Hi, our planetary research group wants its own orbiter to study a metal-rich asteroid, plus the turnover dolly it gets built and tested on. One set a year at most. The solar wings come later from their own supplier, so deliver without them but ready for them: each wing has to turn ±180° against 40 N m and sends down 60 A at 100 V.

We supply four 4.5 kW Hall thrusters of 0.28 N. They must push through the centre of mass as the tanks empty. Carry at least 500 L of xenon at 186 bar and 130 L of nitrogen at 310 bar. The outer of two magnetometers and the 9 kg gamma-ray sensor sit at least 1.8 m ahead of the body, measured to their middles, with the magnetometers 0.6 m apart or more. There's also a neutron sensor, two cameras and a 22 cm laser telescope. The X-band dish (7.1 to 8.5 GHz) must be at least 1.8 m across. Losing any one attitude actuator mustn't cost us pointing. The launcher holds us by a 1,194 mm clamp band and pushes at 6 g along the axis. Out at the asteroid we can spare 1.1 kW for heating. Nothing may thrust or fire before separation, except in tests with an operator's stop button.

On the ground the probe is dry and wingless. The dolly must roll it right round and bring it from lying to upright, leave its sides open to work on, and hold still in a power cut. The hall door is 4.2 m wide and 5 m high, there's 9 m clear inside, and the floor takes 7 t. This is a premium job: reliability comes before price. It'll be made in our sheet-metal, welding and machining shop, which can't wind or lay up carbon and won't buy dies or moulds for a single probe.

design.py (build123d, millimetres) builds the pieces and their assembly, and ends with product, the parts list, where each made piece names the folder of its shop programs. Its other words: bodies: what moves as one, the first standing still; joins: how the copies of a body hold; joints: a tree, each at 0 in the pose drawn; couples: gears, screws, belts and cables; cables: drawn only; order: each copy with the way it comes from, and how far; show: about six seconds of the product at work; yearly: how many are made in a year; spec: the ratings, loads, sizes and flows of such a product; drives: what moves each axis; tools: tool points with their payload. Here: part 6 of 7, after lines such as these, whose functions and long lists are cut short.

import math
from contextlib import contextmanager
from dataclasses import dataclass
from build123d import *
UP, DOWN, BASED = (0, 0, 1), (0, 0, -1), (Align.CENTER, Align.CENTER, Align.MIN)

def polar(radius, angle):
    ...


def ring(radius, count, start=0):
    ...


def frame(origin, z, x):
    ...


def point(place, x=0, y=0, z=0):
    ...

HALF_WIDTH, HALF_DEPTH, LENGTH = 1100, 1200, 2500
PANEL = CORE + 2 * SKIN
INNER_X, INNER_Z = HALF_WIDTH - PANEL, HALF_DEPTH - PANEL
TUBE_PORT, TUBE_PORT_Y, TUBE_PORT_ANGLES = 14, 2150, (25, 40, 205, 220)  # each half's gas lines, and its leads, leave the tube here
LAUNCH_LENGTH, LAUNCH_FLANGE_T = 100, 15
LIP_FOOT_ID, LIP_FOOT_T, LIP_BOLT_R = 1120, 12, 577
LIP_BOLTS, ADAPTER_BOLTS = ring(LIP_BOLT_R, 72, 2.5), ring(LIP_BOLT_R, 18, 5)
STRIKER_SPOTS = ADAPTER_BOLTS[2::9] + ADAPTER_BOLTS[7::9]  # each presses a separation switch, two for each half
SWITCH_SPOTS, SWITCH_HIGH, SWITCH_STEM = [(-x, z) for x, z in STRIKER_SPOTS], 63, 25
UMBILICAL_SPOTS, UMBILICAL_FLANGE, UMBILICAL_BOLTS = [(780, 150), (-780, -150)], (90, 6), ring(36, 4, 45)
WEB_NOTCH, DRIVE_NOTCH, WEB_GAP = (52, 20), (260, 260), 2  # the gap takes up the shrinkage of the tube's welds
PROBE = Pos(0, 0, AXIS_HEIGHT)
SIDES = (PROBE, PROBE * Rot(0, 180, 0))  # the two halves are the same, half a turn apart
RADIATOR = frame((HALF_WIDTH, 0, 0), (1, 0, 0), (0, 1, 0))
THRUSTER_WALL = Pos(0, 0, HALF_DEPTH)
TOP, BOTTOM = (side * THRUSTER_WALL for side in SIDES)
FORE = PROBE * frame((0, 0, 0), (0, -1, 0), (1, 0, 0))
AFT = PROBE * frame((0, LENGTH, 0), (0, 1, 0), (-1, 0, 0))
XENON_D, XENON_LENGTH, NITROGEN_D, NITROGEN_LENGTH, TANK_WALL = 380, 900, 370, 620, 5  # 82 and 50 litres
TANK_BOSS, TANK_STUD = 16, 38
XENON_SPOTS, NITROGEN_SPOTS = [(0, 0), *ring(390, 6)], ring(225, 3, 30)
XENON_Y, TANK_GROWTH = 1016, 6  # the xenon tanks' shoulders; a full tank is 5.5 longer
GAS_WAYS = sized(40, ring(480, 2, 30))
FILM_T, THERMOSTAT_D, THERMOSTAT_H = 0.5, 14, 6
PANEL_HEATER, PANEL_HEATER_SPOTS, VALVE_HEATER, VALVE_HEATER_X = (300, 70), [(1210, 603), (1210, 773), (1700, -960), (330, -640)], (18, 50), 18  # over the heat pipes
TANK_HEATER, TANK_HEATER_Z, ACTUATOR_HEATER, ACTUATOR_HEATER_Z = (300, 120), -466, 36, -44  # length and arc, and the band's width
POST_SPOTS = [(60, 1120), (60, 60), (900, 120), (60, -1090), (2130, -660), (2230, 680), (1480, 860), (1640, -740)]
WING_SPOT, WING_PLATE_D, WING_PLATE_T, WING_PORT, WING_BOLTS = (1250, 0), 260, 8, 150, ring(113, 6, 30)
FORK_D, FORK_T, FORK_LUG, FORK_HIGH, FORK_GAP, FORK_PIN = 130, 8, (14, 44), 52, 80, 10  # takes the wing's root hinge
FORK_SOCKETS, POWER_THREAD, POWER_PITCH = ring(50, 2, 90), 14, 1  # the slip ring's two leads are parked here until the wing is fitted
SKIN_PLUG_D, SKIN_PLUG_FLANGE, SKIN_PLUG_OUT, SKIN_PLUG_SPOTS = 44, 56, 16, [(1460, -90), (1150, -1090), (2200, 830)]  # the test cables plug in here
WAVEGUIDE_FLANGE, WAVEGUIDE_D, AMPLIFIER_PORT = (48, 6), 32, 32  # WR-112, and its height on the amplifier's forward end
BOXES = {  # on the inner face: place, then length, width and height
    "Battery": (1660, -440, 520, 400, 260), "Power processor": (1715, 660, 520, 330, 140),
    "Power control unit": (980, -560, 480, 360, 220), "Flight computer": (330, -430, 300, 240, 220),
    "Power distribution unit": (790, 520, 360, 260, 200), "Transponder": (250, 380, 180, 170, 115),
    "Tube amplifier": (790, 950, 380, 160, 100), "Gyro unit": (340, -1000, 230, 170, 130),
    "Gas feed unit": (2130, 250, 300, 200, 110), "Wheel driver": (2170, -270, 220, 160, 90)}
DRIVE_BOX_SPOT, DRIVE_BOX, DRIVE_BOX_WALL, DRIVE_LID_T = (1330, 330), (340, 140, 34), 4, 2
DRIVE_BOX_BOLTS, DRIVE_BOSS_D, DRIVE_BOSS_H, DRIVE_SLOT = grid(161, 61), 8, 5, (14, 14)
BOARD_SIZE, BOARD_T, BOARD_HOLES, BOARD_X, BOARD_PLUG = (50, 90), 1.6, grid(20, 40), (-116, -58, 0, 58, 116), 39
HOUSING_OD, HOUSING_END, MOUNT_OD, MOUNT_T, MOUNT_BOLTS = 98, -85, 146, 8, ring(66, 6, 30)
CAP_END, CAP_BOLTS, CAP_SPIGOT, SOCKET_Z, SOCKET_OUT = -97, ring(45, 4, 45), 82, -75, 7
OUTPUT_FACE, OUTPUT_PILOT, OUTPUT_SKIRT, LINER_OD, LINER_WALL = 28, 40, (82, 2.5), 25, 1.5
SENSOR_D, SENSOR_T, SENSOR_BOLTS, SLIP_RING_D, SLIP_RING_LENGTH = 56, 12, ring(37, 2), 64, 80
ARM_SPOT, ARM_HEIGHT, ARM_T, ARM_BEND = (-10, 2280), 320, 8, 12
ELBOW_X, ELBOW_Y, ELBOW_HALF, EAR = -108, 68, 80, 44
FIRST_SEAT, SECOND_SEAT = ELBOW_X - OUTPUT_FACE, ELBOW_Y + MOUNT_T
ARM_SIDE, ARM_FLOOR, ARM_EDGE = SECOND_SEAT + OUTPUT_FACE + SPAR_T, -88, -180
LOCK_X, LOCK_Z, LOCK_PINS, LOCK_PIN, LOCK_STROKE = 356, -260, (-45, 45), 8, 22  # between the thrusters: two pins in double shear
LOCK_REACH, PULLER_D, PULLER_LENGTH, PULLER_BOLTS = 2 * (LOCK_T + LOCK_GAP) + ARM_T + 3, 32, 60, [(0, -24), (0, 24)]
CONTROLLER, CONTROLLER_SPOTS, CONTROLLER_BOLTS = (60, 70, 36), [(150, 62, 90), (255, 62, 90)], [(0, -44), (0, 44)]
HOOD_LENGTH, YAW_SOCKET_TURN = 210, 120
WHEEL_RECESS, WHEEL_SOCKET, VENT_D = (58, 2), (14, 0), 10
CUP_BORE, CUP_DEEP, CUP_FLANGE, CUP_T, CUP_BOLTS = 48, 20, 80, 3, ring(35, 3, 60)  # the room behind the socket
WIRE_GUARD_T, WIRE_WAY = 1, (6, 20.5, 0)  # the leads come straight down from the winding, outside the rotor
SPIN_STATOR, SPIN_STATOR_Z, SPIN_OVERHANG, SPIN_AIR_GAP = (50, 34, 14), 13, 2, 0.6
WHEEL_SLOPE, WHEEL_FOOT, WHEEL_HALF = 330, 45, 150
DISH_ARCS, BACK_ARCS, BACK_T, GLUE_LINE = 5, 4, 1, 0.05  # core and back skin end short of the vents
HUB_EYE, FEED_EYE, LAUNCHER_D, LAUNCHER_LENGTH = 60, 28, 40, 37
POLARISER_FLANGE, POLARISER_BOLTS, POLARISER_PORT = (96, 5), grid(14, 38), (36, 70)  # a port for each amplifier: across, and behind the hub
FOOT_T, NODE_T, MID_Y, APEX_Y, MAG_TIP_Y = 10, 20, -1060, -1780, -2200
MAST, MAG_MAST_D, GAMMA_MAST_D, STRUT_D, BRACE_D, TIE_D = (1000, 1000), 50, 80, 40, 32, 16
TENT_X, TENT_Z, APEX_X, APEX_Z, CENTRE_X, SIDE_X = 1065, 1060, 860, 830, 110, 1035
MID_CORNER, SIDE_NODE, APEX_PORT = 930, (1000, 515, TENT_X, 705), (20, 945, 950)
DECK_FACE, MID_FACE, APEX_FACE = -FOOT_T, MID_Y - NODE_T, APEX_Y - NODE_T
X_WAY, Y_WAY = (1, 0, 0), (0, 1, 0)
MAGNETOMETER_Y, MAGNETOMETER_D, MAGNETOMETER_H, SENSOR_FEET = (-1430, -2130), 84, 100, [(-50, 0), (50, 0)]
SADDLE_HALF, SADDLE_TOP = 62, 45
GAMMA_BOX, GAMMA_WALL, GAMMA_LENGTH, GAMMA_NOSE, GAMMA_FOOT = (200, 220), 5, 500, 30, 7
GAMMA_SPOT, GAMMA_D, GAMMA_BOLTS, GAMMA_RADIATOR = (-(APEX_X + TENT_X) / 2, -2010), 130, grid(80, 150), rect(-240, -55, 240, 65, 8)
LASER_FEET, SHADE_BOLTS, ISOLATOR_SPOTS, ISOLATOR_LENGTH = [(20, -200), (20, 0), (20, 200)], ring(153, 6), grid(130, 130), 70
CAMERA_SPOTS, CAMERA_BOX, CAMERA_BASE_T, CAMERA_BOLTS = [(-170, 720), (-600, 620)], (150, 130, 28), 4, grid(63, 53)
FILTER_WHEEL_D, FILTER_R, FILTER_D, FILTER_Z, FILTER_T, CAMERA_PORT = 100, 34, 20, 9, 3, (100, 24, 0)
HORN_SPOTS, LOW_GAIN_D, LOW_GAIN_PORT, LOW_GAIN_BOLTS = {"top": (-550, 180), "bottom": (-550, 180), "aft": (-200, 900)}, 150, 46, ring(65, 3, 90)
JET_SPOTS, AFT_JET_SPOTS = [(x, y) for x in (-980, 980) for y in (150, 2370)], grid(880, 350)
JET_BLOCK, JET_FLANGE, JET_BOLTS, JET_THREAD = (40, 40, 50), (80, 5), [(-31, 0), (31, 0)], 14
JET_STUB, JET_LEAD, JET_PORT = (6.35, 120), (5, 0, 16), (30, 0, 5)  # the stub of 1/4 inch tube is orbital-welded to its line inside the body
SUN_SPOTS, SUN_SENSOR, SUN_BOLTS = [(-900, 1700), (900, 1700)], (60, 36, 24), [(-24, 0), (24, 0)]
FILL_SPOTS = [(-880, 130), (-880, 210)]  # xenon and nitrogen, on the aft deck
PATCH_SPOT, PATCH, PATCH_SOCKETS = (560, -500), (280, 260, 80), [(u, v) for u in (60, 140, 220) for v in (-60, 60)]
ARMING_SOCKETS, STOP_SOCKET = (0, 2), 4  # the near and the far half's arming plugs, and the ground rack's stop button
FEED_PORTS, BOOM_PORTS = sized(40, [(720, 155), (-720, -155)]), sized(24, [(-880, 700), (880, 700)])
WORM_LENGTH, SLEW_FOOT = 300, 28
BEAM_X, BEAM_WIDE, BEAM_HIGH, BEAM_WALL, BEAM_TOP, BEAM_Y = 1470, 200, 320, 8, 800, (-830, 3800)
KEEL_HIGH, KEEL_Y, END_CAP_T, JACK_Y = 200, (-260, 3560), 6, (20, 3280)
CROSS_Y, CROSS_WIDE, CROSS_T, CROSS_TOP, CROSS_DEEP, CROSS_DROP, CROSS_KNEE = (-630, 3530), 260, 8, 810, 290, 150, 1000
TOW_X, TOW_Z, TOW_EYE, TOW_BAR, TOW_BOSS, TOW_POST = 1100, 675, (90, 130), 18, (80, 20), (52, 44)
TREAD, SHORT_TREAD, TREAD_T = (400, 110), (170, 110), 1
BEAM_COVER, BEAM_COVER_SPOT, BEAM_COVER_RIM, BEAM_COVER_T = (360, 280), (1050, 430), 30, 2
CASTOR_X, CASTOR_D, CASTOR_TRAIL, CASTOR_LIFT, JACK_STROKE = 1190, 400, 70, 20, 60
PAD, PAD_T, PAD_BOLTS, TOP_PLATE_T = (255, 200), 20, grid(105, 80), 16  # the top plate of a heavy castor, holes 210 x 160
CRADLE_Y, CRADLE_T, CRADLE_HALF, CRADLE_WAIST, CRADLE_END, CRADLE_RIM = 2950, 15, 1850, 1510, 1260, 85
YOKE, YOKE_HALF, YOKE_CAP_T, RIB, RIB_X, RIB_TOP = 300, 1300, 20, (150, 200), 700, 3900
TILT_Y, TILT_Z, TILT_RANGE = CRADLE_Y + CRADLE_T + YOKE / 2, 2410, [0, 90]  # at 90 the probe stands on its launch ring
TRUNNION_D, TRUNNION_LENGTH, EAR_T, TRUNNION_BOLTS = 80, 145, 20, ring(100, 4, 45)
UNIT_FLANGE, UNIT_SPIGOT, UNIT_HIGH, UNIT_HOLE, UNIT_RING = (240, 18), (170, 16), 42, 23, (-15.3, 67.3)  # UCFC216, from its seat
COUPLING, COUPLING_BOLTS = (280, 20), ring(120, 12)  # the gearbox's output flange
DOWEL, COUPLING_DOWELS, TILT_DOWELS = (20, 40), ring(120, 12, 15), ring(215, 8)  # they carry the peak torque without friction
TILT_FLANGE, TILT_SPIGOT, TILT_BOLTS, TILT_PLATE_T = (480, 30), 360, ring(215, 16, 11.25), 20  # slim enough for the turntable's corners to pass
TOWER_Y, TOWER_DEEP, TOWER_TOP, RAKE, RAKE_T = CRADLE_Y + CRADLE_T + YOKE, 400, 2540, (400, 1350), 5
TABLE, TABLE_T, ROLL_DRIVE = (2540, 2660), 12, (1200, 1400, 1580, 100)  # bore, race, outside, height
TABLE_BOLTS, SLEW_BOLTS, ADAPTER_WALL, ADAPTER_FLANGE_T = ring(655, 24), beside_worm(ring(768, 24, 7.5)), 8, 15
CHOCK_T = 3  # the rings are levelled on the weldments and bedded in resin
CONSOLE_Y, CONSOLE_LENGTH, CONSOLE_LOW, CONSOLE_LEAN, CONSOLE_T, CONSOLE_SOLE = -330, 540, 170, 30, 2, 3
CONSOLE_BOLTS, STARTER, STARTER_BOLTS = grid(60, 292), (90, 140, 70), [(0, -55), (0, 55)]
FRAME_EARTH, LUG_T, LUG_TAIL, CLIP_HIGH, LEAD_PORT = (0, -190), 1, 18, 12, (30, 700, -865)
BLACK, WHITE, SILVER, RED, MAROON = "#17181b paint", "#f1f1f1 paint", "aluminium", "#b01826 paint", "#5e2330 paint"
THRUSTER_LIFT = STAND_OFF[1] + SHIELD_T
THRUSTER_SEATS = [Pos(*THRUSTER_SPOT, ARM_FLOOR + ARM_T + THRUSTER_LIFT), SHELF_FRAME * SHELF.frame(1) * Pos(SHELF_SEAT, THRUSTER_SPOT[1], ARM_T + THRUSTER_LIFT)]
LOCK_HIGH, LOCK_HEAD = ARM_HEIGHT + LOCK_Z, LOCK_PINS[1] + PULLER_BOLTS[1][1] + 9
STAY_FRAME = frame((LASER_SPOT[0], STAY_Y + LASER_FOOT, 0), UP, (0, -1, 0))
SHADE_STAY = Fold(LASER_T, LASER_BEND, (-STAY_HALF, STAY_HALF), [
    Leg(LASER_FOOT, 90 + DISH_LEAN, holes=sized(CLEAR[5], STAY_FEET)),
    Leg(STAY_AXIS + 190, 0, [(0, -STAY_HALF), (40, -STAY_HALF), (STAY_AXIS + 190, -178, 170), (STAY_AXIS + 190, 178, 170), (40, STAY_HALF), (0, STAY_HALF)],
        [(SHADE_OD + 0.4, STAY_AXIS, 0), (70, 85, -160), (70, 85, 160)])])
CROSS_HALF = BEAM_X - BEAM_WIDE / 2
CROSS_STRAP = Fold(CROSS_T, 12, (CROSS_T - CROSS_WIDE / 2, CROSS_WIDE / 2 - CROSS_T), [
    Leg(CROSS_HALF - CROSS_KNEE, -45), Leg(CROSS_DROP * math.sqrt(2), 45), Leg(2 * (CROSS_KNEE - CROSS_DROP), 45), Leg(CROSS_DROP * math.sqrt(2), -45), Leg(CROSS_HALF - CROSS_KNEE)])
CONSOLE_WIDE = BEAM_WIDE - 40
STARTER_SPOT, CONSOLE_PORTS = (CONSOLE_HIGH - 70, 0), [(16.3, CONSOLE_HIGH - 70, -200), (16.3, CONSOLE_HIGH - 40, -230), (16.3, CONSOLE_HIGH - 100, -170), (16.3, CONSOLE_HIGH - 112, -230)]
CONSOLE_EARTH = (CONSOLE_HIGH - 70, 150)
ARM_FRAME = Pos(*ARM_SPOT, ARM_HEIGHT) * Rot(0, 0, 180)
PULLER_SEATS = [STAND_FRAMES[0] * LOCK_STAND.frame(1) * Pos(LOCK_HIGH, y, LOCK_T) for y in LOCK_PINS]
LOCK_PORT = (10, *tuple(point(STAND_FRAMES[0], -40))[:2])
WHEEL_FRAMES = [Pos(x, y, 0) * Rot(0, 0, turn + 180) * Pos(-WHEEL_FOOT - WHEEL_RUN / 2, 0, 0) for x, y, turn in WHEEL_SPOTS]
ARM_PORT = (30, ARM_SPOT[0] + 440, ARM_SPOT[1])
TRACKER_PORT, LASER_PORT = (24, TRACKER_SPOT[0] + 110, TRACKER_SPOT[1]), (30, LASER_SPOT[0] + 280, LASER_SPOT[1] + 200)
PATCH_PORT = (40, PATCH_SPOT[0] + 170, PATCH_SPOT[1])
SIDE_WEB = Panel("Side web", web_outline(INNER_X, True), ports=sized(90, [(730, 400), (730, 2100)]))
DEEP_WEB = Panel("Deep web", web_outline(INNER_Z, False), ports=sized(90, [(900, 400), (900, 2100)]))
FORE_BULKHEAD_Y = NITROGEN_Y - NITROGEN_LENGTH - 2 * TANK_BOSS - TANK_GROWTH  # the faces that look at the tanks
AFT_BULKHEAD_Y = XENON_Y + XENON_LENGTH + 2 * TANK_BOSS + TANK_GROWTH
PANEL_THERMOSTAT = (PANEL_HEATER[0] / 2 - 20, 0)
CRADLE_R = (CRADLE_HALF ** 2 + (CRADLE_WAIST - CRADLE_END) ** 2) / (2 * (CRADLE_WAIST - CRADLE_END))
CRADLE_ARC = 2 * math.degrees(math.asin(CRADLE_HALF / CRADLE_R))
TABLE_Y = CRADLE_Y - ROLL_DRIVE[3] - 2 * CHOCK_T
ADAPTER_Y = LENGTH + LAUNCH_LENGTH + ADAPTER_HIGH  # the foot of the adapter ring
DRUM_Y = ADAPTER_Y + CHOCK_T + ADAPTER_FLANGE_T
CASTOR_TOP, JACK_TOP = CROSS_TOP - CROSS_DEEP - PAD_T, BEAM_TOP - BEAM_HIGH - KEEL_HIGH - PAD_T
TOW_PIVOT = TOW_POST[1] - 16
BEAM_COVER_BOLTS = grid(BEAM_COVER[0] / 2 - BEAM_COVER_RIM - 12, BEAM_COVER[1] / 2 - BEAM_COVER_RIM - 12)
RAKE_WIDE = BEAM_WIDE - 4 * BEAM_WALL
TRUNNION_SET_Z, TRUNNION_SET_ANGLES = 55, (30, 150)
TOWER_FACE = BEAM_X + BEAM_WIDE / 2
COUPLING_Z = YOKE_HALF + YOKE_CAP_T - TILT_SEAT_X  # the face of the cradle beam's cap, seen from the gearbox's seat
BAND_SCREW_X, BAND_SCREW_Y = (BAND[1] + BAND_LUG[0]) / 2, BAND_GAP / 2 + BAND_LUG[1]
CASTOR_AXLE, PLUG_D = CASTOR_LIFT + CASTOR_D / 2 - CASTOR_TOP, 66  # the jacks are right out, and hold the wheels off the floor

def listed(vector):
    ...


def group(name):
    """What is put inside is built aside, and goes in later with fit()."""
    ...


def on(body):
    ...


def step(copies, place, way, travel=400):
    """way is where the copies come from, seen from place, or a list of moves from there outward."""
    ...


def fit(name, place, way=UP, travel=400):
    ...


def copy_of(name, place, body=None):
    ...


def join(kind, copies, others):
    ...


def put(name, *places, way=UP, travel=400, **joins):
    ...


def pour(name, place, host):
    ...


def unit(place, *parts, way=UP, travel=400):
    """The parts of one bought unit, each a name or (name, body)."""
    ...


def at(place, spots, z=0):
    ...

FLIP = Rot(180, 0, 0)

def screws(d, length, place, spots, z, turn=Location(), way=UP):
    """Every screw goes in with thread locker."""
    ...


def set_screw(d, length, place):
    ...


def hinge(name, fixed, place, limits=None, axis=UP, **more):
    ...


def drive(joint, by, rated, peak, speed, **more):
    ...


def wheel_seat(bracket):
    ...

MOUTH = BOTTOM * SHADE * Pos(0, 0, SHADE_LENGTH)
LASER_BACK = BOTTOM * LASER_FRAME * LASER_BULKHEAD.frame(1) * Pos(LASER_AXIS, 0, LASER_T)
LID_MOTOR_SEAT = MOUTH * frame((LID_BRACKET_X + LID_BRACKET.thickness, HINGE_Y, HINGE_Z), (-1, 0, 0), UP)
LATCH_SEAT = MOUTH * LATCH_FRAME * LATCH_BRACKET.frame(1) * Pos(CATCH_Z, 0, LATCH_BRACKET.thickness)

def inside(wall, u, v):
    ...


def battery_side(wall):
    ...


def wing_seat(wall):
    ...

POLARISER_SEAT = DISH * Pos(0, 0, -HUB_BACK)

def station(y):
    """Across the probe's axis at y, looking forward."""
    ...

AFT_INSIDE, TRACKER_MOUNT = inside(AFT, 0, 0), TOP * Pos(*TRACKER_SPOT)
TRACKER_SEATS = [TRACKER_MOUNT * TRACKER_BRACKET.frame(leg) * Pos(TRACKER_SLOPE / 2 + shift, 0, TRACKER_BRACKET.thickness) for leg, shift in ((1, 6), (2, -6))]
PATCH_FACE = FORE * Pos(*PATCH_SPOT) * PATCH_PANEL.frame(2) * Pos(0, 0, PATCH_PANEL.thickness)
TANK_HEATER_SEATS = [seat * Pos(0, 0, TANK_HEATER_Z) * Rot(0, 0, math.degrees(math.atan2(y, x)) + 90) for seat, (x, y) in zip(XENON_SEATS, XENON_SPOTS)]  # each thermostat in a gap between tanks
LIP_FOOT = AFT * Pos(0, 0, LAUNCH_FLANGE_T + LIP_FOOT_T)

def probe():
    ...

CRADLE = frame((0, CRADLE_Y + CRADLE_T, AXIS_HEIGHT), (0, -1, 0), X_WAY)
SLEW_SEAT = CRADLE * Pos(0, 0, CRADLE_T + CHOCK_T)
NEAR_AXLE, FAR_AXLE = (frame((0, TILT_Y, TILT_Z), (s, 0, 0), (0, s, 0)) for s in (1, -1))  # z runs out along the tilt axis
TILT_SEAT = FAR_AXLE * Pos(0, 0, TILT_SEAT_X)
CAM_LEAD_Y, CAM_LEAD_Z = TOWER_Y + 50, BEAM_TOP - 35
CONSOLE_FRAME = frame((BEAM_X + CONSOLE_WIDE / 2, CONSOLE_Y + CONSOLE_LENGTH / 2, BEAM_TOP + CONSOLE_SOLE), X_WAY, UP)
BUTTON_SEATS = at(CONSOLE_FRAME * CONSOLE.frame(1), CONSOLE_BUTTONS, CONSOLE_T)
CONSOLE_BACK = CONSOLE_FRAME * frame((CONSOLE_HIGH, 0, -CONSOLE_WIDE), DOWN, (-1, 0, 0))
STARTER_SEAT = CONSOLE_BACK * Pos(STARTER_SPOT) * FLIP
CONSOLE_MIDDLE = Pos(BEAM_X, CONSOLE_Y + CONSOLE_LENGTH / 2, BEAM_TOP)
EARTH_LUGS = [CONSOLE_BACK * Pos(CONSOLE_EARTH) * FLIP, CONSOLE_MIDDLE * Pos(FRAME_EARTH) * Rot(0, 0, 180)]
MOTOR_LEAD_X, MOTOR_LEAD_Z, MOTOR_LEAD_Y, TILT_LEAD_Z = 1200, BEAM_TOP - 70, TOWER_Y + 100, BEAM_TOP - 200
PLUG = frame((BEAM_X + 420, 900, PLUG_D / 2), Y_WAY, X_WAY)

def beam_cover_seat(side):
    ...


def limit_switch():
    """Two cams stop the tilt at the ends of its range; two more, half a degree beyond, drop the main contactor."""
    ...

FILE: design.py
def cradle_and_tilt():
    """The cradle hangs between a bearing on the near tower and a gearbox on the far one."""
    with group("cradle"), on("cradle"):
        cradle = put("Cradle plate", CRADLE)
        yoke = put("Cradle beam", NEAR_AXLE * Pos(0, 0, -YOKE_HALF), way=X_WAY, weld=cradle)
        driven = put("Cradle beam cap", FAR_AXLE * Pos(0, 0, YOKE_HALF), weld=yoke + cradle)
        put("Dowel", *at(FAR_AXLE, COUPLING_DOWELS, YOKE_HALF), travel=60, press=driven)
        cap = put("Trunnion cap", NEAR_AXLE * Pos(0, 0, YOKE_HALF), weld=yoke)
        put("Trunnion", NEAR_AXLE * Pos(0, 0, YOKE_HALF), weld=cap)
        for s in (1, -1):
            put("Cradle rib", Pos(s * RIB_X, CRADLE_Y + CRADLE_T + RIB[1] / 2, TILT_Z + YOKE / 2), weld=cradle + yoke)
            put("Cradle rim", CRADLE * Rot(0, 0, 90 - 90 * s) * Pos(CRADLE_WAIST - CRADLE_R, 0, 0) * Rot(0, 0, -CRADLE_ARC / 2), weld=cradle)
    fit("cradle", CRADLE, travel=900)
    bearing = NEAR_AXLE * Pos(0, 0, CROSS_HALF)
    unit(bearing, "Trunnion bearing housing", ("Trunnion bearing ring", "cradle"))
    screws(20, 40, bearing, TRUNNION_BOLTS, UNIT_FLANGE[1])
    gearbox = unit(TILT_SEAT, "Tilt drive housing", ("Tilt drive output", "cradle"))
    for u, v in TILT_BOLTS:
        screws(16, 50, TILT_SEAT, [(u, v)], TILT_FLANGE[1], way=[(0, 0, 60), (u, v, 0)])
    with on("cradle"):
        for u, v in sorted(COUPLING_BOLTS, key=lambda spot: spot[1]):  # down from above, beside the output shaft
            screws(16, 40, TILT_SEAT, [(u, v)], COUPLING_Z + COUPLING[1], way=[(0, 0, 45), *[(math.copysign(125, u) - u, 0, 0)] * (v < -1), (0, 500, 0)])
        for angle in TRUNNION_SET_ANGLES:
            set_screw(10, 12, bearing * Rot(0, 0, angle) * frame(((TRUNNION_D - 0.03) / 2 + 12, 0, TRUNNION_SET_Z), X_WAY, UP))
    limit_switch()
    hinge("dolly tilt", "dolly", TILT_SEAT, TILT_RANGE, moves="cradle")
    drive("dolly tilt", gearbox, 36000, 54000, 0.5, brake=True)
    return cradle


def running_gear():
    """Swivel castors in front and fixed ones behind; it stands on its jacks, and rolls once they are wound up."""
    for k, (s, y) in enumerate([(s, y) for s in (1, -1) for y in CROSS_Y], 1):
        place, swivel, axle = Pos(s * CASTOR_X, y, CASTOR_TOP) * Rot(0, 0, 180), f"castor {k} swivel", f"castor {k} wheels"
        if y == CROSS_Y[0]:
            parts, wheel, carrier = [copy_of("Castor plate", place), copy_of("Castor fork", place, swivel)], "Castor wheel", swivel
            hinge(swivel, "dolly", place)
        else:
            parts, wheel, carrier = [copy_of("Fixed castor fork", place)], "Fixed castor wheel", "dolly"
        step(parts + [copy_of(wheel, place * frame((x, CASTOR_TRAIL, CASTOR_AXLE), X_WAY, UP), axle) for x in (100, -100)], place, DOWN)
        hinge(axle, carrier, place * Pos(0, CASTOR_TRAIL, CASTOR_AXLE), axis=X_WAY)
        for u, v in PAD_BOLTS:  # in from the side, over the wheels
            screws(16, 35, place, [(u, v)], -TOP_PLATE_T, FLIP, [(0, 0, 37), (0, -3 * v, 0)])
    for k, place in enumerate([Pos(s * BEAM_X, y, JACK_TOP) * Rot(0, 0, 90) for s in (1, -1) for y in JACK_Y], 1):
        jack = unit(place, "Jack", ("Jack ram", f"jack {k}"), way=DOWN)
        screws(16, 35, place, PAD_BOLTS, -TOP_PLATE_T, FLIP)
        hinge(f"jack {k}", "dolly", place, [0, JACK_STROKE], type="slide", holds_by=jack)

def dolly():
    """A MAG-welded frame of hollow sections and plate."""
    crosses, beams, towers, decks = [], [], [], []
    for k, y in enumerate(CROSS_Y):
        with group(f"cross beam {k + 1}"):
            web = put("Cross web", frame((0, y + CROSS_WIDE / 2, CROSS_TOP), (0, -1, 0), X_WAY))
            straps = [put("Cross strap", Pos(-CROSS_HALF, y, z), way=(0, -1, 0), weld=web)[0] for z in (CROSS_TOP - CROSS_DEEP, CROSS_TOP - CROSS_T - 2)]
            crosses.append(web + put("Cross web", frame((0, y - CROSS_WIDE / 2 + CROSS_T, CROSS_TOP), (0, -1, 0), X_WAY), weld=straps))
            put("Mounting pad", *[Pos(s * CASTOR_X, y, CASTOR_TOP) for s in (1, -1)], way=DOWN, weld=straps[:1])
            decks.append(straps[1:])
    fit("cross beam 1", Location())
    tow_seats = [frame((s * TOW_X, CROSS_Y[0] - CROSS_WIDE / 2, TOW_Z), (0, -1, 0), X_WAY) for s in (1, -1)]
    put("Tow boss", *tow_seats, weld=crosses[0][1:])
    for s in (1, -1):
        x, middle, keel_z = s * BEAM_X, BEAM_TOP - BEAM_HIGH / 2, BEAM_TOP - BEAM_HIGH - KEEL_HIGH / 2
        with group(f"side beam {s}"):
            beam = put("Side beam", frame((x, BEAM_Y[1], middle), (0, -1, 0), X_WAY))
            keel = put("Keel", frame((x, KEEL_Y[1], keel_z), (0, -1, 0), X_WAY), way=(0, -1, 0), weld=beam)
            for out, beam_y, keel_y in zip((-1, 1), BEAM_Y, KEEL_Y):
                put("Beam cap", frame((x, beam_y, middle), (0, out, 0), X_WAY), weld=beam)
                put("Keel cap", frame((x, keel_y, keel_z), (0, out, -1), X_WAY), weld=keel)
            put("Mounting pad", *[Pos(x, y, JACK_TOP) * Rot(0, 0, 90) for y in JACK_Y], way=DOWN, weld=keel)
            tower = put("Tower", Pos(x, TOWER_Y + TOWER_DEEP / 2, BEAM_TOP), weld=beam)
            put("Tower cap", Pos(x, TOWER_Y + TOWER_DEEP / 2, TOWER_TOP), weld=tower)
            cheeks = put("Tower cheek", *[frame((x + u, TOWER_Y, BEAM_TOP), (-1, 0, 0), (0, -1, 0)) for u in (RAKE_WIDE / 2, RAKE_T - RAKE_WIDE / 2)], way=(1, 1, 0), weld=beam + tower)
            put("Tower rake", frame((x, TOWER_Y - RAKE[0] / 2, BEAM_TOP + RAKE[1] / 2), (0, -RAKE[1], RAKE[0]), (0, *RAKE)), weld=cheeks)
            put("Beam cover frame", beam_cover_seat(s), weld=beam + keel)
            if s > 0:
                put("Trunnion ear", NEAR_AXLE * Pos(0, 0, CROSS_HALF - EAR_T), way=DOWN, weld=tower)
            else:
                seat = put("Tilt drive plate", TILT_SEAT * Pos(0, 0, -TILT_PLATE_T), weld=tower)
                put("Dowel", *at(TILT_SEAT, TILT_DOWELS, -TILT_PLATE_T), travel=60, press=seat)
        fit(f"side beam {s}", Location(), (s, 0, 0))
        beams, towers = beams + beam, towers + tower
    fit("cross beam 2", Location(), Y_WAY)
    join("weld", crosses[0] + crosses[1], beams)
    running_gear()
    cradle = cradle_and_tilt()
    for k, seat in enumerate([seat * Pos(0, 0, TOW_BOSS[1]) for seat in tow_seats], 1):
        pivot = seat * Pos(0, 0, TOW_PIVOT)
        step([copy_of("Tow post", seat), copy_of("Tow eye", pivot, f"tow eye {k}")], seat, UP)
        hinge(f"tow eye {k}", "dolly", pivot, axis=X_WAY, slack=True)
    for s, beam in zip((1, -1), beams):
        put("Beam cover", beam_cover_seat(s) * Pos(0, 0, BEAM_WALL))
        screws(6, 8, beam_cover_seat(s), BEAM_COVER_BOLTS, BEAM_WALL + BEAM_COVER_T)
        rows = [BEAM_Y[0] + 20 + (k + 0.5) * (TREAD[0] + 2) for k in range(9) if s < 0 or k not in (1, 2)]  # the console stands on the near beam
        put("Tread strip", *[Pos(s * BEAM_X, y, BEAM_TOP) * Rot(0, 0, 90) for y in rows], glue=[beam])
    for leg, (name, size, count) in enumerate([("Short tread strip", SHORT_TREAD, 2), ("Short tread strip", SHORT_TREAD, 1), ("Tread strip", TREAD, 4),
                                               ("Short tread strip", SHORT_TREAD, 1), ("Short tread strip", SHORT_TREAD, 2)]):
        middle = Pos(-CROSS_HALF, CROSS_Y[0], CROSS_TOP - CROSS_T - 2) * CROSS_STRAP.frame(leg) * Pos(CROSS_STRAP.legs[leg].length / 2, 0, CROSS_T)
        put(name, *[middle * Pos((k - (count - 1) / 2) * (size[0] + 2), 0, 0) for k in range(count)], glue=decks[0])
    with group("console"):
        desk = put("Console", CONSOLE_FRAME)
        desk += put("Console back", CONSOLE_BACK, weld=desk)
        for y, way in ((CONSOLE_Y - CONSOLE_T, DOWN), (CONSOLE_Y + CONSOLE_LENGTH, UP)):
            put("Console end", frame((BEAM_X + CONSOLE_WIDE / 2 + 1, y, BEAM_TOP + CONSOLE_SOLE), Y_WAY, (-1, 0, 0)), way=way, weld=desk)
        put("Console sole", CONSOLE_MIDDLE, way=DOWN, weld=desk)
        put("Emergency stop", BUTTON_SEATS[0])
        put("Joystick", BUTTON_SEATS[1])
        put("Push button", *BUTTON_SEATS[2:])
        put("Button nut", *[seat * Pos(0, 0, -CONSOLE_T) * FLIP for seat in BUTTON_SEATS], way=[(0, 0, 32), (-200 * math.sin(math.radians(CONSOLE_LEAN)), 0, 200 * math.cos(math.radians(CONSOLE_LEAN)))])
        put("Motor starter", STARTER_SEAT, way=[(0, 0, 10), (200, 0, 0)])
        screws(5, 10, STARTER_SEAT, STARTER_BOLTS, -CONSOLE_T, FLIP)
        glands, from_below = [port[1:] for port in CONSOLE_PORTS], [(0, 0, 25), (200, 0, 0)]
        put("Cable gland", *at(CONSOLE_BACK, glands, CONSOLE_T))
        put("Gland nut", *[place * FLIP for place in at(CONSOLE_BACK, glands)], way=[(0, 0, 40), (200, 0, 0)])
        screws(6, 10, CONSOLE_BACK, [CONSOLE_EARTH], CONSOLE_T)
        put("Earth lug", EARTH_LUGS[0], way=from_below)
        put("Earth nut", EARTH_LUGS[0] * Pos(0, 0, LUG_T), way=from_below)
    put("Earth lug", EARTH_LUGS[1])
    screws(6, 10, CONSOLE_MIDDLE, [FRAME_EARTH], LUG_T)
    fit("console", Location())
    screws(6, 10, CONSOLE_MIDDLE, CONSOLE_BOLTS, CONSOLE_SOLE)
    for first, lead_y, lead_z in ((700, MOTOR_LEAD_Y, MOTOR_LEAD_Z), (950, CAM_LEAD_Y, CAM_LEAD_Z)):
        put("Cable clip", *[frame((CROSS_HALF, y, lead_z), (-1, 0, 0), Y_WAY) for y in range(first, 3300, 500)], glue=beams[:1])
        put("Cable clip", *[frame((CROSS_HALF, lead_y, z), (-1, 0, 0), UP) for z in (1000, 1500, 1900)], glue=towers[:1])
    put("Cable clip", *[frame((-TOWER_FACE, MOTOR_LEAD_Y, z), (-1, 0, 0), UP) for z in (1000, 1600)], glue=towers[1:])
    put("Cable clip", *[frame((-CROSS_HALF, y, TILT_LEAD_Z), X_WAY, Y_WAY) for y in range(-200, 2600, 850)], glue=beams[1:])
    put("Cable clip", *[frame((x, CROSS_Y[0] + CROSS_WIDE / 2, TILT_LEAD_Z), Y_WAY, X_WAY) for x in (-800, 0, 800)], glue=crosses[0][:1])
    put("Mains plug", PLUG)
    with on("cradle"):
        put("Cable clip", frame((MOTOR_LEAD_X, CRADLE_Y + CRADLE_T, TILT_Z - 350), Y_WAY, UP), glue=cradle)
        put("Cradle bush", CRADLE * Pos(LEAD_PORT[1:]), glue=cradle)
        pour("Cradle chock", CRADLE * Pos(0, 0, CRADLE_T), cradle)
        slew = unit(SLEW_SEAT, "Slewing ring housing", ("Slewing ring", "probe"))
        screws(12, 45, SLEW_SEAT, SLEW_BOLTS, SLEW_FOOT)
    with on("probe"):
        with group("turntable"):
            table = put("Turntable", station(TABLE_Y))
            drum = put("Adapter drum", station(TABLE_Y - TABLE_T), weld=table)
            flange = put("Adapter flange", station(DRUM_Y), weld=drum)
            pour("Table chock", station(TABLE_Y + CHOCK_T), table)
            pour("Adapter chock", station(ADAPTER_Y + CHOCK_T), flange)
            adapter = put("Adapter ring", station(ADAPTER_Y))
            screws(8, 30, station(ADAPTER_Y), [spot for spot in ADAPTER_BOLTS if spot not in STRIKER_SPOTS], LIP_FOOT_T)
            put("Striker", *at(station(ADAPTER_Y), STRIKER_SPOTS, LIP_FOOT_T), travel=60)
        fit("turntable", FORE)
        screws(12, 35, station(TABLE_Y), TABLE_BOLTS, TABLE_T)
    hinge("dolly roll", "cradle", SLEW_SEAT, [-180, 180], moves="probe")
    drive("dolly roll", slew, 6000, 9000, 2, brake=True)
    return adapter


def mate(adapter):
    """The crane sets the probe on the adapter ring with the cradle tilted up, and a clamp band holds it as the launcher's will."""
    fit("probe", FORE)
    seats = [AFT * Pos(0, 0, LAUNCH_LENGTH) * Rot(0, 0, turn) for turn in (0, 180)]
    join("clamp", [put("Clamp band half", seat, way=Y_WAY, travel=900)[0] for seat in seats], ["Launch lip-1", *adapter])
    for seat in seats:
        screws(12, 70, seat * frame((-BAND_SCREW_X, BAND_SCREW_Y, 0), Y_WAY, X_WAY), [(0, 0)], 0)


adapter_ring = dolly()
with on("probe"):
    probe()
    mate(adapter_ring)

# ---- Harness and gas lines. Each half of the body has the same set
CABLES = []
POWER, SIGNAL, COAX, SLEEVED, GAS = "#c8581c plastic", "#e6e2d6 plastic", "#3f74b5 plastic", "#b9a877 plastic", "stainless steel"
ORANGE, PALE_GREEN, GREY = "#e8641b plastic", "#bcd8c4 plastic", "#c9cacc plastic"
LANE, WEB_CLEAR = SIDE_WEB.ports[0][1], 110  # the harness runs in this plane, between the boxes and the central tube
(_, _, FORE_GATE), (_, _, AFT_GATE) = SIDE_WEB.ports
ROOF_LANE = INNER_Z - 90
COIL_R, EARTH = 36, "#9cc222 plastic"
NOTCH_X, NOTCH_Y = INNER_X - DRIVE_NOTCH[0] + 30, WING_SPOT[0] + 50  # the heater leads pass the side web beside the wing drive
THERMOSTAT_R = HOUSING_OD / 2 + GLUE_LINE + THERMOSTAT_H


def cable(d, finish, *runs, bend=3.2):
    """runs: a body and the corners that lie on it, in turn. Every corner is rounded to bend diameters."""
    corners = [(body, Vector(p)) for body, spots in zip(runs[::2], runs[1::2]) for p in spots]
    corners = [c for k, c in enumerate(corners) if not k or (c[1] - corners[k - 1][1]).length > 0.01]
    ways = [(b[1] - a[1]).normalized() for a, b in zip(corners, corners[1:])]
    through = [(*corners[0], ways[0])]
    for (body, spot), before, after in zip(corners[1:], ways, ways[1:]):
        cut = bend * d * math.tan(math.radians(before.get_angle(after)) / 2)
        through += [(body, spot - before * cut, before), (body, spot + after * cut, after)] if cut > 0.3 else [(body, spot, after)]
    through.append((*corners[-1], ways[-1]))
    CABLES.append({"d": d, "finish": finish, "through": [[body, listed(spot), listed(way)] for body, spot, way in through]})


def walk(start, axes="", *values):
    """Corners from start; each step sets one coordinate."""
    spots = [list(start)]
    for axis, value in zip(axes, values):
        spots.append([value if name == axis else old for name, old in zip("xyz", spots[-1])])
    return spots


def coil(place, start, end, turns):
    """Corners of a helix about z, entered and left on its axis."""
    count = 12 * turns
    return placed(place, [(0, 0, start), *[(*polar(COIL_R, 30 * k), start + (end - start) * k / count) for k in range(count + 1)], (0, 0, end)])


def placed(place, spots):
    return [point(place, *p) for p in spots]


def seen_from(side, place, spots):
    return placed(side.inverse() * place, spots)


def tail(box, end, across, out=50, lane=LANE):
    """From a socket at a box's forward (-1) or aft (1) end to the lane."""
    y, z, length, _, height = BOXES[box]
    y += end * (length / 2 + 10)
    return walk((INNER_X - height + 30, y, z + across), "yx", y + end * out, lane)[:3 if lane else 2]


def gate(y, slot, way):
    """Through a port of the side web, upward (1) or downward (-1)."""
    dx, dy = (ring(32, 12) + ring(13, 5))[slot]
    return [(LANE + dx, y + dy, s * way * WEB_CLEAR) for s in (-1, 1)]


def board_tail(board, edge, offset=0, out=45):
    """From a stepper board's supply (-1) or motor (1) plug out through its slot."""
    y, z = DRIVE_BOX_SPOT[0] + BOARD_X[board] + offset, DRIVE_BOX_SPOT[1]
    return walk((INNER_X - DRIVE_BOX_WALL - DRIVE_BOSS_H - BOARD_T, y, z + edge * BOARD_PLUG), "xz", INNER_X - DRIVE_BOX[2] + DRIVE_SLOT[1] / 2, z + edge * (DRIVE_BOX[1] / 2 + out))


def motor_tail(board, offset=0):
    out = board_tail(board, 1, offset)
    return out + walk(out[-1], "x", LANE + 60)[1:]


def heater_tail(output, lane=None):
    return tail("Power control unit", 1, -155 + 9 * output, 25 + 3 * output, lane)


def link(side, d, finish, first, *middle, last):
    cable(d, finish, "probe", placed(side, [*first, *[p for part in middle for p in part], *last[::-1]]))


def supply(side, steppers):
    slip_x = HALF_WIDTH + WING_PLATE_T + MOUNT_T + CAP_END - SLIP_RING_LENGTH / 2
    link(side, 12, POWER, walk((slip_x, WING_SPOT[0], -SLIP_RING_D / 2), "z", -150), last=tail("Power control unit", 1, 130, 70, None) + [(884, 1300, -300)])
    link(side, 12, POWER, tail("Battery", -1, -170, 45, None), last=tail("Power control unit", 1, -50, 45, None))
    link(side, 10, POWER, tail("Power control unit", 1, 70, 115, None), last=tail("Power processor", -1, 0, 85, None))
    link(side, 8, POWER, tail("Power control unit", -1, 0), gate(FORE_GATE, 12, 1), last=tail("Power distribution unit", -1, -90))
    link(side, 6, SIGNAL, tail("Power distribution unit", -1, -60), gate(FORE_GATE, 0, -1), last=tail("Flight computer", 1, 80))
    link(side, 5, SIGNAL, tail("Flight computer", 1, -80, lane=None), last=tail("Gyro unit", 1, 0, 75, None))
    link(side, 5, SIGNAL, tail("Power distribution unit", -1, -30, lane=None), last=tail("Transponder", 1, 40, lane=None))
    link(side, 5, POWER, tail("Power distribution unit", 1, 100, lane=None), last=tail("Tube amplifier", 1, 0, 40, None))
    link(side, 5, COAX, tail("Transponder", -1, 40, lane=None), [(989, 100, 980)], last=tail("Tube amplifier", -1, 30, lane=None))
    link(side, 5, SIGNAL, tail("Power distribution unit", 1, 70), last=tail("Gas feed unit", -1, -60))
    link(side, 6, POWER, tail("Power distribution unit", 1, 40, 70), gate(AFT_GATE, 0, -1), last=tail("Wheel driver", -1, 0))
    link(side, 6, POWER, tail("Power distribution unit", 1, 62, 100), gate(AFT_GATE, 5, -1), last=tail("Wheel driver", -1, -20))
    crossing = [(s * WEB_CLEAR, FORE_GATE, -DEEP_WEB.ports[0][1]) for s in (1, -1)]
    link(side, 5, SIGNAL, tail("Flight computer", 1, -50), crossing, last=placed(Rot(0, 180, 0), tail("Power distribution unit", -1, 90)))
    link(side, 3, SIGNAL, tail("Power distribution unit", -1, -105, 70), gate(FORE_GATE, 14, -1), last=tail("Power control unit", -1, 40))
    for (u, v), d, finish, across, out in zip(SKIN_PLUG_SPOTS, (12, 6), (POWER, SIGNAL), (150, -130), (60, 110)):
        link(side, d, finish, tail("Power control unit", 1, across, out, None), last=seen_from(side, side * RADIATOR, walk((u, v, 4 - PANEL - SKIN_PLUG_OUT), "z", -170)))
    for board in range(steppers):
        out = board_tail(board, -1)
        link(side, 4, POWER, tail("Power distribution unit", 1, -100 + 22 * board, 40 + 12 * board, None), last=out + walk(out[-1], "x", 930 - 12 * board)[1:])


def release_lines(side):
    """One lead to the release nut in each tie-down post."""
    for k, (u, v) in enumerate(POST_SPOTS):
        end, way = (-1, FORE_GATE) if u < LENGTH / 3 else (1, AFT_GATE)
        nut = walk((HALF_WIDTH + 1, u, v), "xyx", 1000, min(u, AFT_GATE - 70), LANE + 30)
        link(side, 3, POWER, tail("Power distribution unit", end, 12 * k - 45, 110), gate(way, 15 + k % 2, -1) * (v < 0), last=nut)


def wing_lines(side, name):
    seat = wing_seat(side * RADIATOR)
    plug, lid = HOUSING_OD / 2 + 1, CAP_END - SLIP_RING_LENGTH / 2
    link(side, 4, SIGNAL, motor_tail(0, -3), last=seen_from(side, seat, walk((plug, 0, SOCKET_Z), "xz", plug + 40, -230)))
    link(side, 3, SIGNAL, motor_tail(0, 3), last=seen_from(side, seat, walk((0, SLIP_RING_D / 2, lid), "yz", 100, -230)))
    bore = LINER_OD / 2
    for s, (_, y) in zip((1, -1), FORK_SOCKETS):
        cable(7, POWER, name, placed(seat, [(0, s * bore, CAP_END - 65), (0, s * 3.7, CAP_END - 35), *walk((0, s * 3.7, 90), "yz", y, OUTPUT_FACE + FORK_T + 2)]))


def heater_lines(side):
    """A fused output of the control unit for each heater on the radiator wall, the battery and the wing drive."""
    wall = side * RADIATOR
    seats = [(inside(wall, *spot), INNER_X - NOTCH_X) for spot in PANEL_HEATER_SPOTS] + [(battery_side(wall), 50)]
    for k, (seat, out) in enumerate(seats):
        lead = seen_from(side, seat, walk((*PANEL_THERMOSTAT, THERMOSTAT_H), "z", out))
        link(side, 3, POWER, heater_tail(k) if lead[0].Y > BOXES["Power control unit"][0] else tail("Power control unit", -1, -80, lane=None), last=lead)
    clear = THERMOSTAT_R + 11
    link(side, 2, POWER, heater_tail(5), last=seen_from(side, wing_seat(wall), walk((THERMOSTAT_R, 0, ACTUATOR_HEATER_Z), "x", clear) + walk((clear, -14, SOCKET_Z), "z", -230)))


def cross_strap():
    crossing = [(s * WEB_CLEAR, AFT_GATE, -DEEP_WEB.ports[1][1]) for s in (1, -1)]
    end = tail("Power control unit", 1, 20, 80)
    link(SIDES[0], 10, POWER, end, crossing, placed(Rot(0, 180, 0), gate(AFT_GATE, 13, -1)), last=placed(Rot(0, 180, 0), end))


def arm_lines(side, name):
    """Up through the wall, then along both axes inside the actuators' liners, so that the joints only twist them.
    The xenon line is hard-drawn tube, and has a coil at each axis."""
    origin, pitch, yaw = side * THRUSTER_WALL * ARM_FRAME, f"{name} pitch", f"{name} yaw"
    port_x, back, turn_x, out_y = ARM_SPOT[0] - ARM_PORT[1], FIRST_SEAT + CAP_END - SENSOR_T, -76, ARM_SIDE + 36
    sensor_y = SECOND_SEAT + CAP_END - SENSOR_T / 2

    def lead(d, finish, start, shift, *runs):
        dx, dy, dz = shift
        rise = placed(origin, [(port_x + dx, dy, ROOF_LANE - HALF_DEPTH - ARM_HEIGHT)])
        inboard = placed(side, [*start, (ARM_PORT[1], AFT_GATE - 200, ROOF_LANE + 2 * dz)])
        runs = [run if isinstance(run, str) else placed(origin * Pos(shift), run) for run in runs]
        cable(d, finish, "probe", inboard + rise, *runs)

    def to_elbow(*spiral):
        return "probe", [(port_x, 0, 0), *spiral, (back - 20, 0, 0)], pitch, [(ELBOW_X + ARM_T, 0, 0)]

    def to_arm(end, first_coil=(), second_coil=()):
        return (*to_elbow(*first_coil), pitch, [*walk((turn_x, 0, 0), "yx", -76, 0), (0, sensor_y - 16, 0)],
                yaw, [(0, ARM_SIDE - 12, 0), *second_coil, *walk((0, out_y, 0), "xz", 140, under), *end])

    def into(seat, x, y, depth, shift=(0, 0, 0)):
        """Up through the arm to a thruster's base."""
        return [p - Vector(shift) for p in placed(seat, [(x, y, -THRUSTER_LIFT - depth), (x, y, 0)])]

    under, low = ARM_FLOOR - 66, ARM_FLOOR - CONTROLLER[2]
    for k, (seat, shift) in enumerate(zip(THRUSTER_SEATS, ((4, 4, 4), (-4, -4, -4)))):
        lead(6, POWER, tail("Power processor", -1, 60 + 40 * k), shift, *to_arm([(140, 20, under), *[(LOCK_X, -25, under + 6)] * k, *into(seat, 0, 0, 70, shift)]))
    (x, y, _), (next_x, *_) = CONTROLLER_SPOTS
    coils = coil(frame((0, 0, 0), X_WAY, UP), back - 100, back - 40, 6), coil(frame((0, 0, 0), Y_WAY, UP), ARM_SIDE + 3, ARM_SIDE + 18, 3)
    lead(2, GAS, tail("Gas feed unit", -1, 60), (0, 6, -4), *to_arm(walk((x, y, under), "z", low + 4), *coils))
    cable(3, GAS, yaw, placed(origin, walk((x + CONTROLLER[1] / 2, y, low + 12), "x", next_x - CONTROLLER[1] / 2)))
    for seat, (u, v, _) in zip(THRUSTER_SEATS, CONTROLLER_SPOTS):
        for finish, du in ((GAS, -15), (SIGNAL, 15)):
            cable(3, finish, yaw, placed(origin, walk((u + du, v - CONTROLLER[0] / 2, low + 6), "y", 0) + into(seat, du - 35, 15, 40)))
    (knee_x, knee_z), (socket_x, socket_z), socket_y = polar(80, YAW_SOCKET_TURN), polar(HOUSING_OD / 2 + 1, YAW_SOCKET_TURN), SECOND_SEAT + SOCKET_Z + 5
    lead(4, SIGNAL, motor_tail(2, -3), (0, -5, 4), *to_elbow(), pitch, [(-86, 0, 0), (-86, socket_y, knee_z - 4), (knee_x, socket_y, knee_z - 4), (socket_x, socket_y, socket_z - 4)])
    lead(3, SIGNAL, motor_tail(2, 3), (0, -7, -1), *to_elbow(), pitch, [(-88, 0, 0), (-66, sensor_y + 6, 0), (-SENSOR_D / 2, sensor_y + 6, 0)])
    lead(4, SIGNAL, motor_tail(1, -3), (9, 0, 0), "probe", walk((port_x, 0, -130), "xz", FIRST_SEAT + SOCKET_Z - 9, -HOUSING_OD / 2 - 1))
    lead(3, SIGNAL, motor_tail(1, 3), (-9, 0, 0), "probe", [(port_x, 0, -150), *walk((back + 13, -60, -100), "zy", 0, -SENSOR_D / 2)])

    def heater_lead(output, shift, runs, end):
        lead(2, POWER, heater_tail(output) + [(NOTCH_X, NOTCH_Y + 4 * output, WEB_CLEAR)], shift, *runs[:-1], runs[-1] + [Vector(p) - Vector(shift) for p in end])

    heater_x, heater_y, (stat_x, stat_z) = FIRST_SEAT + ACTUATOR_HEATER_Z, SECOND_SEAT + ACTUATOR_HEATER_Z, polar(THERMOSTAT_R, YAW_SOCKET_TURN)
    valves = [walk((u, v + VALVE_HEATER_X, low - THERMOSTAT_H), "z", under + 8) for u, v, _ in CONTROLLER_SPOTS]
    heater_lead(6, (6, -8, 0), ("probe", [(port_x, 0, -170)]), walk((heater_x, 0, -170), "z", -THERMOSTAT_R))
    heater_lead(7, (4, 2, -7), (*to_elbow(), pitch, [(-86, 0, 0)]), [*walk((-82, heater_y, knee_z), "x", knee_x), (stat_x, heater_y, stat_z)])
    heater_lead(8, (0, -2, 7.5), to_arm([]), valves[0][::-1])
    cable(2, POWER, yaw, placed(origin, valves[0] + valves[1][::-1]))


def wheel_lines():
    for bracket in WHEEL_FRAMES:
        place = AFT_INSIDE * bracket
        side = SIDES[place.position.X < 0]
        seat = wheel_seat(place)
        floor = -CUP_DEEP - CUP_T
        cable(4, POWER, "probe", placed(seat, walk((*WIRE_WAY[1:], SPIN_STATOR_Z - 2 * SPIN_OVERHANG), "z", -2) + walk((*WHEEL_SOCKET, floor + 12), "z", floor + 7)))
        out = max((seen_from(side, seat, walk((*WHEEL_SOCKET, floor - 1), "z", -60)) + seen_from(side, seat * Rot(0, 0, -30), [(0, s * (WHEEL_HALF + 40), -60)]) for s in (1, -1)), key=lambda spots: spots[-1].X)
        upper = out[-1].Z > 0
        link(side, 4, POWER, out + walk(out[-1], "y", AFT_GATE - 60)[1:], gate(AFT_GATE, 2, -1) * upper, last=tail("Wheel driver", -1, 40 if upper else -40, 30))


def jet_lines(side):
    """To each jet's tube stub, a nitrogen line and its valve's lead in one sleeve."""
    inlet = JET_BLOCK[2] - JET_STUB[1]
    for k, (y, way) in enumerate((y, way) for way in (1, -1) for y in sorted({y for _, y in JET_SPOTS})):
        jet = walk((JET_SPOTS[-1][0], y, way * (HALF_DEPTH + inlet)), "z", way * (ROOF_LANE + 20))
        jet += walk(jet[-1], "xyx", 1015, AFT_GATE - 90, LANE)[1:] if y > AFT_GATE else walk(jet[-1], "x", LANE + 30)[1:]
        link(side, 5, SLEEVED, tail("Gas feed unit", -1, 40 - 20 * k, 30 + 10 * k), gate(AFT_GATE, 4 + k, -1) * (way < 0), last=jet)
    x, z = AFT_JET_SPOTS[2]
    for way in (1, -1):
        link(side, 5, SLEEVED, tail("Gas feed unit", 1, 40 + 20 * way, lane=x), [(LANE, AFT_GATE + 140, 200), *gate(AFT_GATE, 3, -1)] * (way < 0), last=walk((x, LENGTH + inlet, way * z), "y", LENGTH - 100))


def valve_leads():
    """From the sleeve at the stub's end through the block's second hole to the solenoid."""
    y, inlet = JET_LEAD[2], JET_BLOCK[2] - JET_STUB[1]
    for place in at(TOP, JET_SPOTS) + at(BOTTOM, JET_SPOTS) + at(AFT, AFT_JET_SPOTS):
        cable(2, SIGNAL, "probe", placed(place, [(0, 2, inlet - 8), (0, y, inlet + 25), (0, y, JET_BLOCK[2] + 3), (0, 12, JET_BLOCK[2] + 10)]))


def lock_lines():
    for side, wall in zip(SIDES, (BOTTOM, TOP)):
        for k, seat in enumerate(PULLER_SEATS):
            spot = LOCK_PORT[1], LOCK_PORT[2] + 1.6 - 3.2 * k
            back = [*placed(seat, [(0, 0, PULLER_LENGTH), (0, 0, PULLER_LENGTH + 20)]), (*spot, LOCK_HIGH - 25)]
            link(side, 3, POWER, tail("Power distribution unit", 1, 55 - 6 * k, 85), gate(AFT_GATE, 9 + k, -1), last=wall_port(side, wall, spot, *back) + [(LANE, AFT_GATE - 60, -ROOF_LANE)])


def tank_lines():
    """The tanks of each gas are joined beyond their sliding pins; each half draws on them through the tube's wall."""
    reach = 520
    xenon, nitrogen = AFT_BULKHEAD_Y - TANK_GROWTH + TANK_STUD, FORE_BULKHEAD_Y + TANK_GROWTH - TANK_STUD
    for (x, z), angle in zip(XENON_SPOTS, (90, *range(0, 360, 60))):
        u, v = polar(reach - 20, angle + 30 * bool(x or z))
        cable(4, GAS, "probe", placed(PROBE, [(x, xenon, z), (x, xenon + 30, z), (u, xenon + 30, v)]))
    for side, (x, z) in zip(SIDES, NITROGEN_SPOTS):
        u, v = polar(reach - 20, 30)
        manifold = [(a, xenon + 30, b) for a, b in [polar(reach - 20, angle) for angle in (210, 180, 150, 120, 90, 60, 30)]]
        port = [(a, TUBE_PORT_Y, b) for a, b in (polar(r, TUBE_PORT_ANGLES[0]) for r in (reach, LANE + 40))]
        link(side, 4, GAS, manifold, [(u, TUBE_PORT_Y - 60, v)], placed(Pos(0, -3, 0), port), last=tail("Gas feed unit", 1, -20, 30, LANE + 140))
        _, u, v = GAS_WAYS[0]
        first = seen_from(side, PROBE, walk((x, nitrogen, z), "y", nitrogen - 40))
        link(side, 4, GAS, first, [(u, nitrogen - 40, v), (u, TUBE_PORT_Y - 120, v)], placed(Pos(0, 3, 0), port), last=tail("Gas feed unit", 1, -50, 45, LANE + 140))
    for k, (x, z) in enumerate(FILL_SPOTS):
        link(SIDES[0], 4, GAS, tail("Gas feed unit", 1, -70 + 65 * k, 70, -x), last=seen_from(SIDES[0], AFT, walk((x, z, JET_BLOCK[2] - JET_STUB[1]), "z", -110)))
    (a, b), (c, d), (e, f) = NITROGEN_SPOTS
    cable(4, GAS, "probe", placed(PROBE, [(e, nitrogen, f), (e, nitrogen - 40, f), (a, nitrogen - 40, b)]))
    cable(4, GAS, "probe", placed(PROBE, [(e, nitrogen - 40, f), (c, nitrogen - 40, d)]))


def lead_bush(shift):
    """Out of the central tube, in a half's frame."""
    return [(x, TUBE_PORT_Y + shift, z) for x, z in (polar(r, TUBE_PORT_ANGLES[1]) for r in (520, LANE + 40))]


def tank_heater_lines():
    """Aft through the bulkhead's windows to a ring of splices, which each half feeds."""
    top, splices = XENON_D / 2 + GLUE_LINE + THERMOSTAT_H, []
    for seat in TANK_HEATER_SEATS:
        lead = seen_from(PROBE, seat, walk((top, 0, 0), "x", top + 12))
        splices.append((lead[1].X, TUBE_PORT_Y - 80, lead[1].Z))
        cable(2, POWER, "probe", placed(PROBE, [*lead, splices[-1]]))
    cable(2, POWER, "probe", placed(PROBE, [splices[0], splices[2]]))
    for side in SIDES:
        link(side, 3, POWER, heater_tail(9, LANE), gate(AFT_GATE, 8, 1), last=splices[4:0:-1] + lead_bush(-3.2))

def launch_ring_lines(side):
    """Each half has two separation switches and an umbilical of its own."""
    stems = [seen_from(side, place, walk((0, 0, -2), "z", -90)) for place in at(LIP_FOOT, SWITCH_SPOTS)]
    for k, stem in enumerate(stem for stem in stems if stem[0].X > 0):
        link(side, 3, SIGNAL, tail("Power distribution unit", 1, 85 + 25 * k, 60), last=stem + lead_bush(3.2 * k))
    x, z = UMBILICAL_SPOTS[1]
    for d, finish, start, shift in ((8, POWER, tail("Power control unit", 1, 100, 95), -5), (4, SIGNAL, tail("Flight computer", 1, 25, 110), 5)):
        link(side, d, finish, start, last=walk((-x, LENGTH, z + shift), "y", LENGTH - 120))


def wall_port(side, wall, spot, *outside):
    """From a place outside a wall in through its port to the lane under it."""
    return seen_from(side, wall, [*outside, (*spot, ROOF_LANE - HALF_DEPTH)])


def radio_lines():
    """Each amplifier has its own WR-112 waveguide to its own port of the polariser; it is drawn round."""
    near, far = SIDES
    (u, v, length, *_), (_, x, z), (across, behind) = BOXES["Tube amplifier"], FEED_PORTS[0], POLARISER_PORT
    for side, s in zip(SIDES, (1, -1)):
        port = placed(POLARISER_SEAT, [(s * reach, 0, -behind) for reach in (400, across)])
        run = walk((INNER_X - AMPLIFIER_PORT, u - length / 2 - WAVEGUIDE_FLANGE[1], v), "y", 170) + walk((x, 170, z), "y", port[0].Y)
        cable(WAVEGUIDE_D, SILVER, "probe", placed(side, run) + port)
    for side, wall, name in ((far, TOP, "top"), (near, BOTTOM, "bottom")):
        spot = HORN_SPOTS[name]
        link(side, 8, COAX, tail("Tube amplifier", -1, -40, 70), gate(FORE_GATE, 4, -1), last=wall_port(side, wall, spot, (*spot, -LAUNCHER_LENGTH)))
    x, z = HORN_SPOTS["aft"]
    link(near, 8, COAX, tail("Tube amplifier", 1, 30, 70), last=seen_from(near, AFT, walk((x, z, -LAUNCHER_LENGTH), "z", -500)))


def instrument_lines():
    near, far = SIDES
    for k, spot in enumerate(CAMERA_SPOTS):
        place = BOTTOM * Pos(*spot)
        link(near, 4, SIGNAL, motor_tail(3 + k), gate(FORE_GATE, 6 + k, -1), last=seen_from(near, place, walk((0, 0, -46), "z", -130)))
        link(near, 5, SIGNAL, tail("Flight computer", 1, -20 + 25 * k, 70), last=seen_from(near, place, walk((FILTER_R, 0, -60), "z", -110)))
    for k, seat in enumerate(TRACKER_SEATS):
        spot = (TRACKER_PORT[1] + 8 * k - 4, TRACKER_PORT[2])
        link(far, 3, SIGNAL, tail("Flight computer", 1, -20 + 25 * k, 70), last=seen_from(far, seat, [(12 * k - 6, 0, 0), (12 * k - 6, 0, -14)]) + wall_port(far, TOP, spot, (*spot, 12)))
    for side, way in [(side, way) for side in SIDES for way in (1, -1)]:
        eye = walk((*SUN_SPOTS[1], way * HALF_DEPTH), "zx", way * ROOF_LANE, LANE)
        link(side, 3, SIGNAL, tail("Flight computer", 1, 50 + 10 * way, 90), gate(FORE_GATE, 10, 1) * (way > 0), last=eye)
    x, y = LASER_PORT[1:]
    case = seen_from(far, LASER_BACK, [(0, 0, ISOLATOR_LENGTH + 340), (0, 0, ISOLATOR_LENGTH + 390)])
    link(far, 6, POWER, tail("Power distribution unit", 1, 10, 100), last=case + wall_port(far, BOTTOM, (x, y + 6), (x, y + 260, 130), (x, y + 6, 130)))
    motor = seen_from(far, LID_MOTOR_SEAT, [(0, 0, -62), (0, 0, -150)]) + seen_from(far, MOUTH, [(175, 200, -170), (-150, 200, -400)])
    stay = seen_from(far, BOTTOM * STAY_FRAME * SHADE_STAY.frame(1), [(85, 160, -60), (85, 160, 60)])
    link(far, 4, SIGNAL, motor_tail(3), last=motor + stay + wall_port(far, BOTTOM, (x, y - 6), (x, y - 320, 50), (x, y - 6, 50)))
    latch = seen_from(far, LATCH_SEAT, [(0, 0, PULLER_LENGTH), (0, 0, PULLER_LENGTH + 25)]) + seen_from(far, MOUTH, [(0, -230, -150), (-170, -120, -230), (-215, 40, -320), (-156, 196, -400)])
    stay = seen_from(far, BOTTOM * STAY_FRAME * SHADE_STAY.frame(1), [(95, 165, -60), (95, 165, 60)])
    link(far, 3, POWER, tail("Power distribution unit", 1, -5, 120), last=latch + stay + wall_port(far, BOTTOM, (x + 7, y - 3), (x + 7, y - 320, 60), (x + 7, y - 3, 60)))
    for side, s in zip(SIDES, (1, -1)):
        _, x, z = BOOM_PORTS[s > 0]
        hole = [(s * APEX_PORT[1], y, APEX_PORT[2]) for y in (APEX_Y + 150, APEX_FACE - 60)]
        if s > 0:
            ends = [[(MAST[0] - 36, y + 16, z0) for z0 in (MAST[1] + SADDLE_TOP, MAST[1] - 10)] + more for y, more in zip(MAGNETOMETER_Y, ([], hole[::-1]))]
        else:
            ends = [[(-MAST[0] + 36, MID_Y + 8, z0) for z0 in (TENT_Z + 30, MAST[1] + 44)], [*walk((*GAMMA_SPOT, (APEX_Z + TENT_Z + GAMMA_BOX[1]) / 2), "z", APEX_PORT[2]), *hole[::-1]]]
        for k, end in enumerate(ends):
            boom = [(s * 900, MID_Y + 100, 880), *[(x + 8 * k - 4, y, z) for y in (-120, 150)]]
            route = gate(FORE_GATE, 8 + k, 1) if s > 0 else []
            link(side, 4, SIGNAL, tail("Flight computer", -1, 30 * k), route, last=seen_from(side, PROBE, end + boom))


def panel_lines():
    """Each half has its own arming plug, and its own pole of the rack's stop button; the other sockets go to the computer, save the two blind ones."""
    near, (_, x, z) = SIDES[0], PATCH_PORT
    sockets = [*PATCH_SOCKETS, PATCH_SOCKETS[STOP_SOCKET]]
    leads = [seen_from(near, PATCH_FACE, [(u, v, -7), (u, v, -30)]) + [(x + dx, y, z + dz) for y in (-20, 60)] for (u, v), (dx, dz) in zip(sockets, ring(12, len(sockets)))]
    for k, ((to_near, to_far), slot) in enumerate(((ARMING_SOCKETS, 13), ((STOP_SOCKET, -1), 1))):
        end = tail("Power distribution unit", -1, 105 - 30 * k, 70)
        link(near, 3, SIGNAL, end, gate(FORE_GATE, slot, -1), last=leads[to_near])
        link(near, 3, SIGNAL, leads[to_far], [(s * WEB_CLEAR, FORE_GATE - 12 - 8 * k, -DEEP_WEB.ports[0][1]) for s in (1, -1)], last=placed(Rot(0, 180, 0), end))
    for k, lead in enumerate(leads[:-1]):
        if k not in (*ARMING_SOCKETS, STOP_SOCKET):
            link(near, 3, SIGNAL, tail("Flight computer", -1, -30 - 10 * k, 30 + 8 * k, None), last=lead)
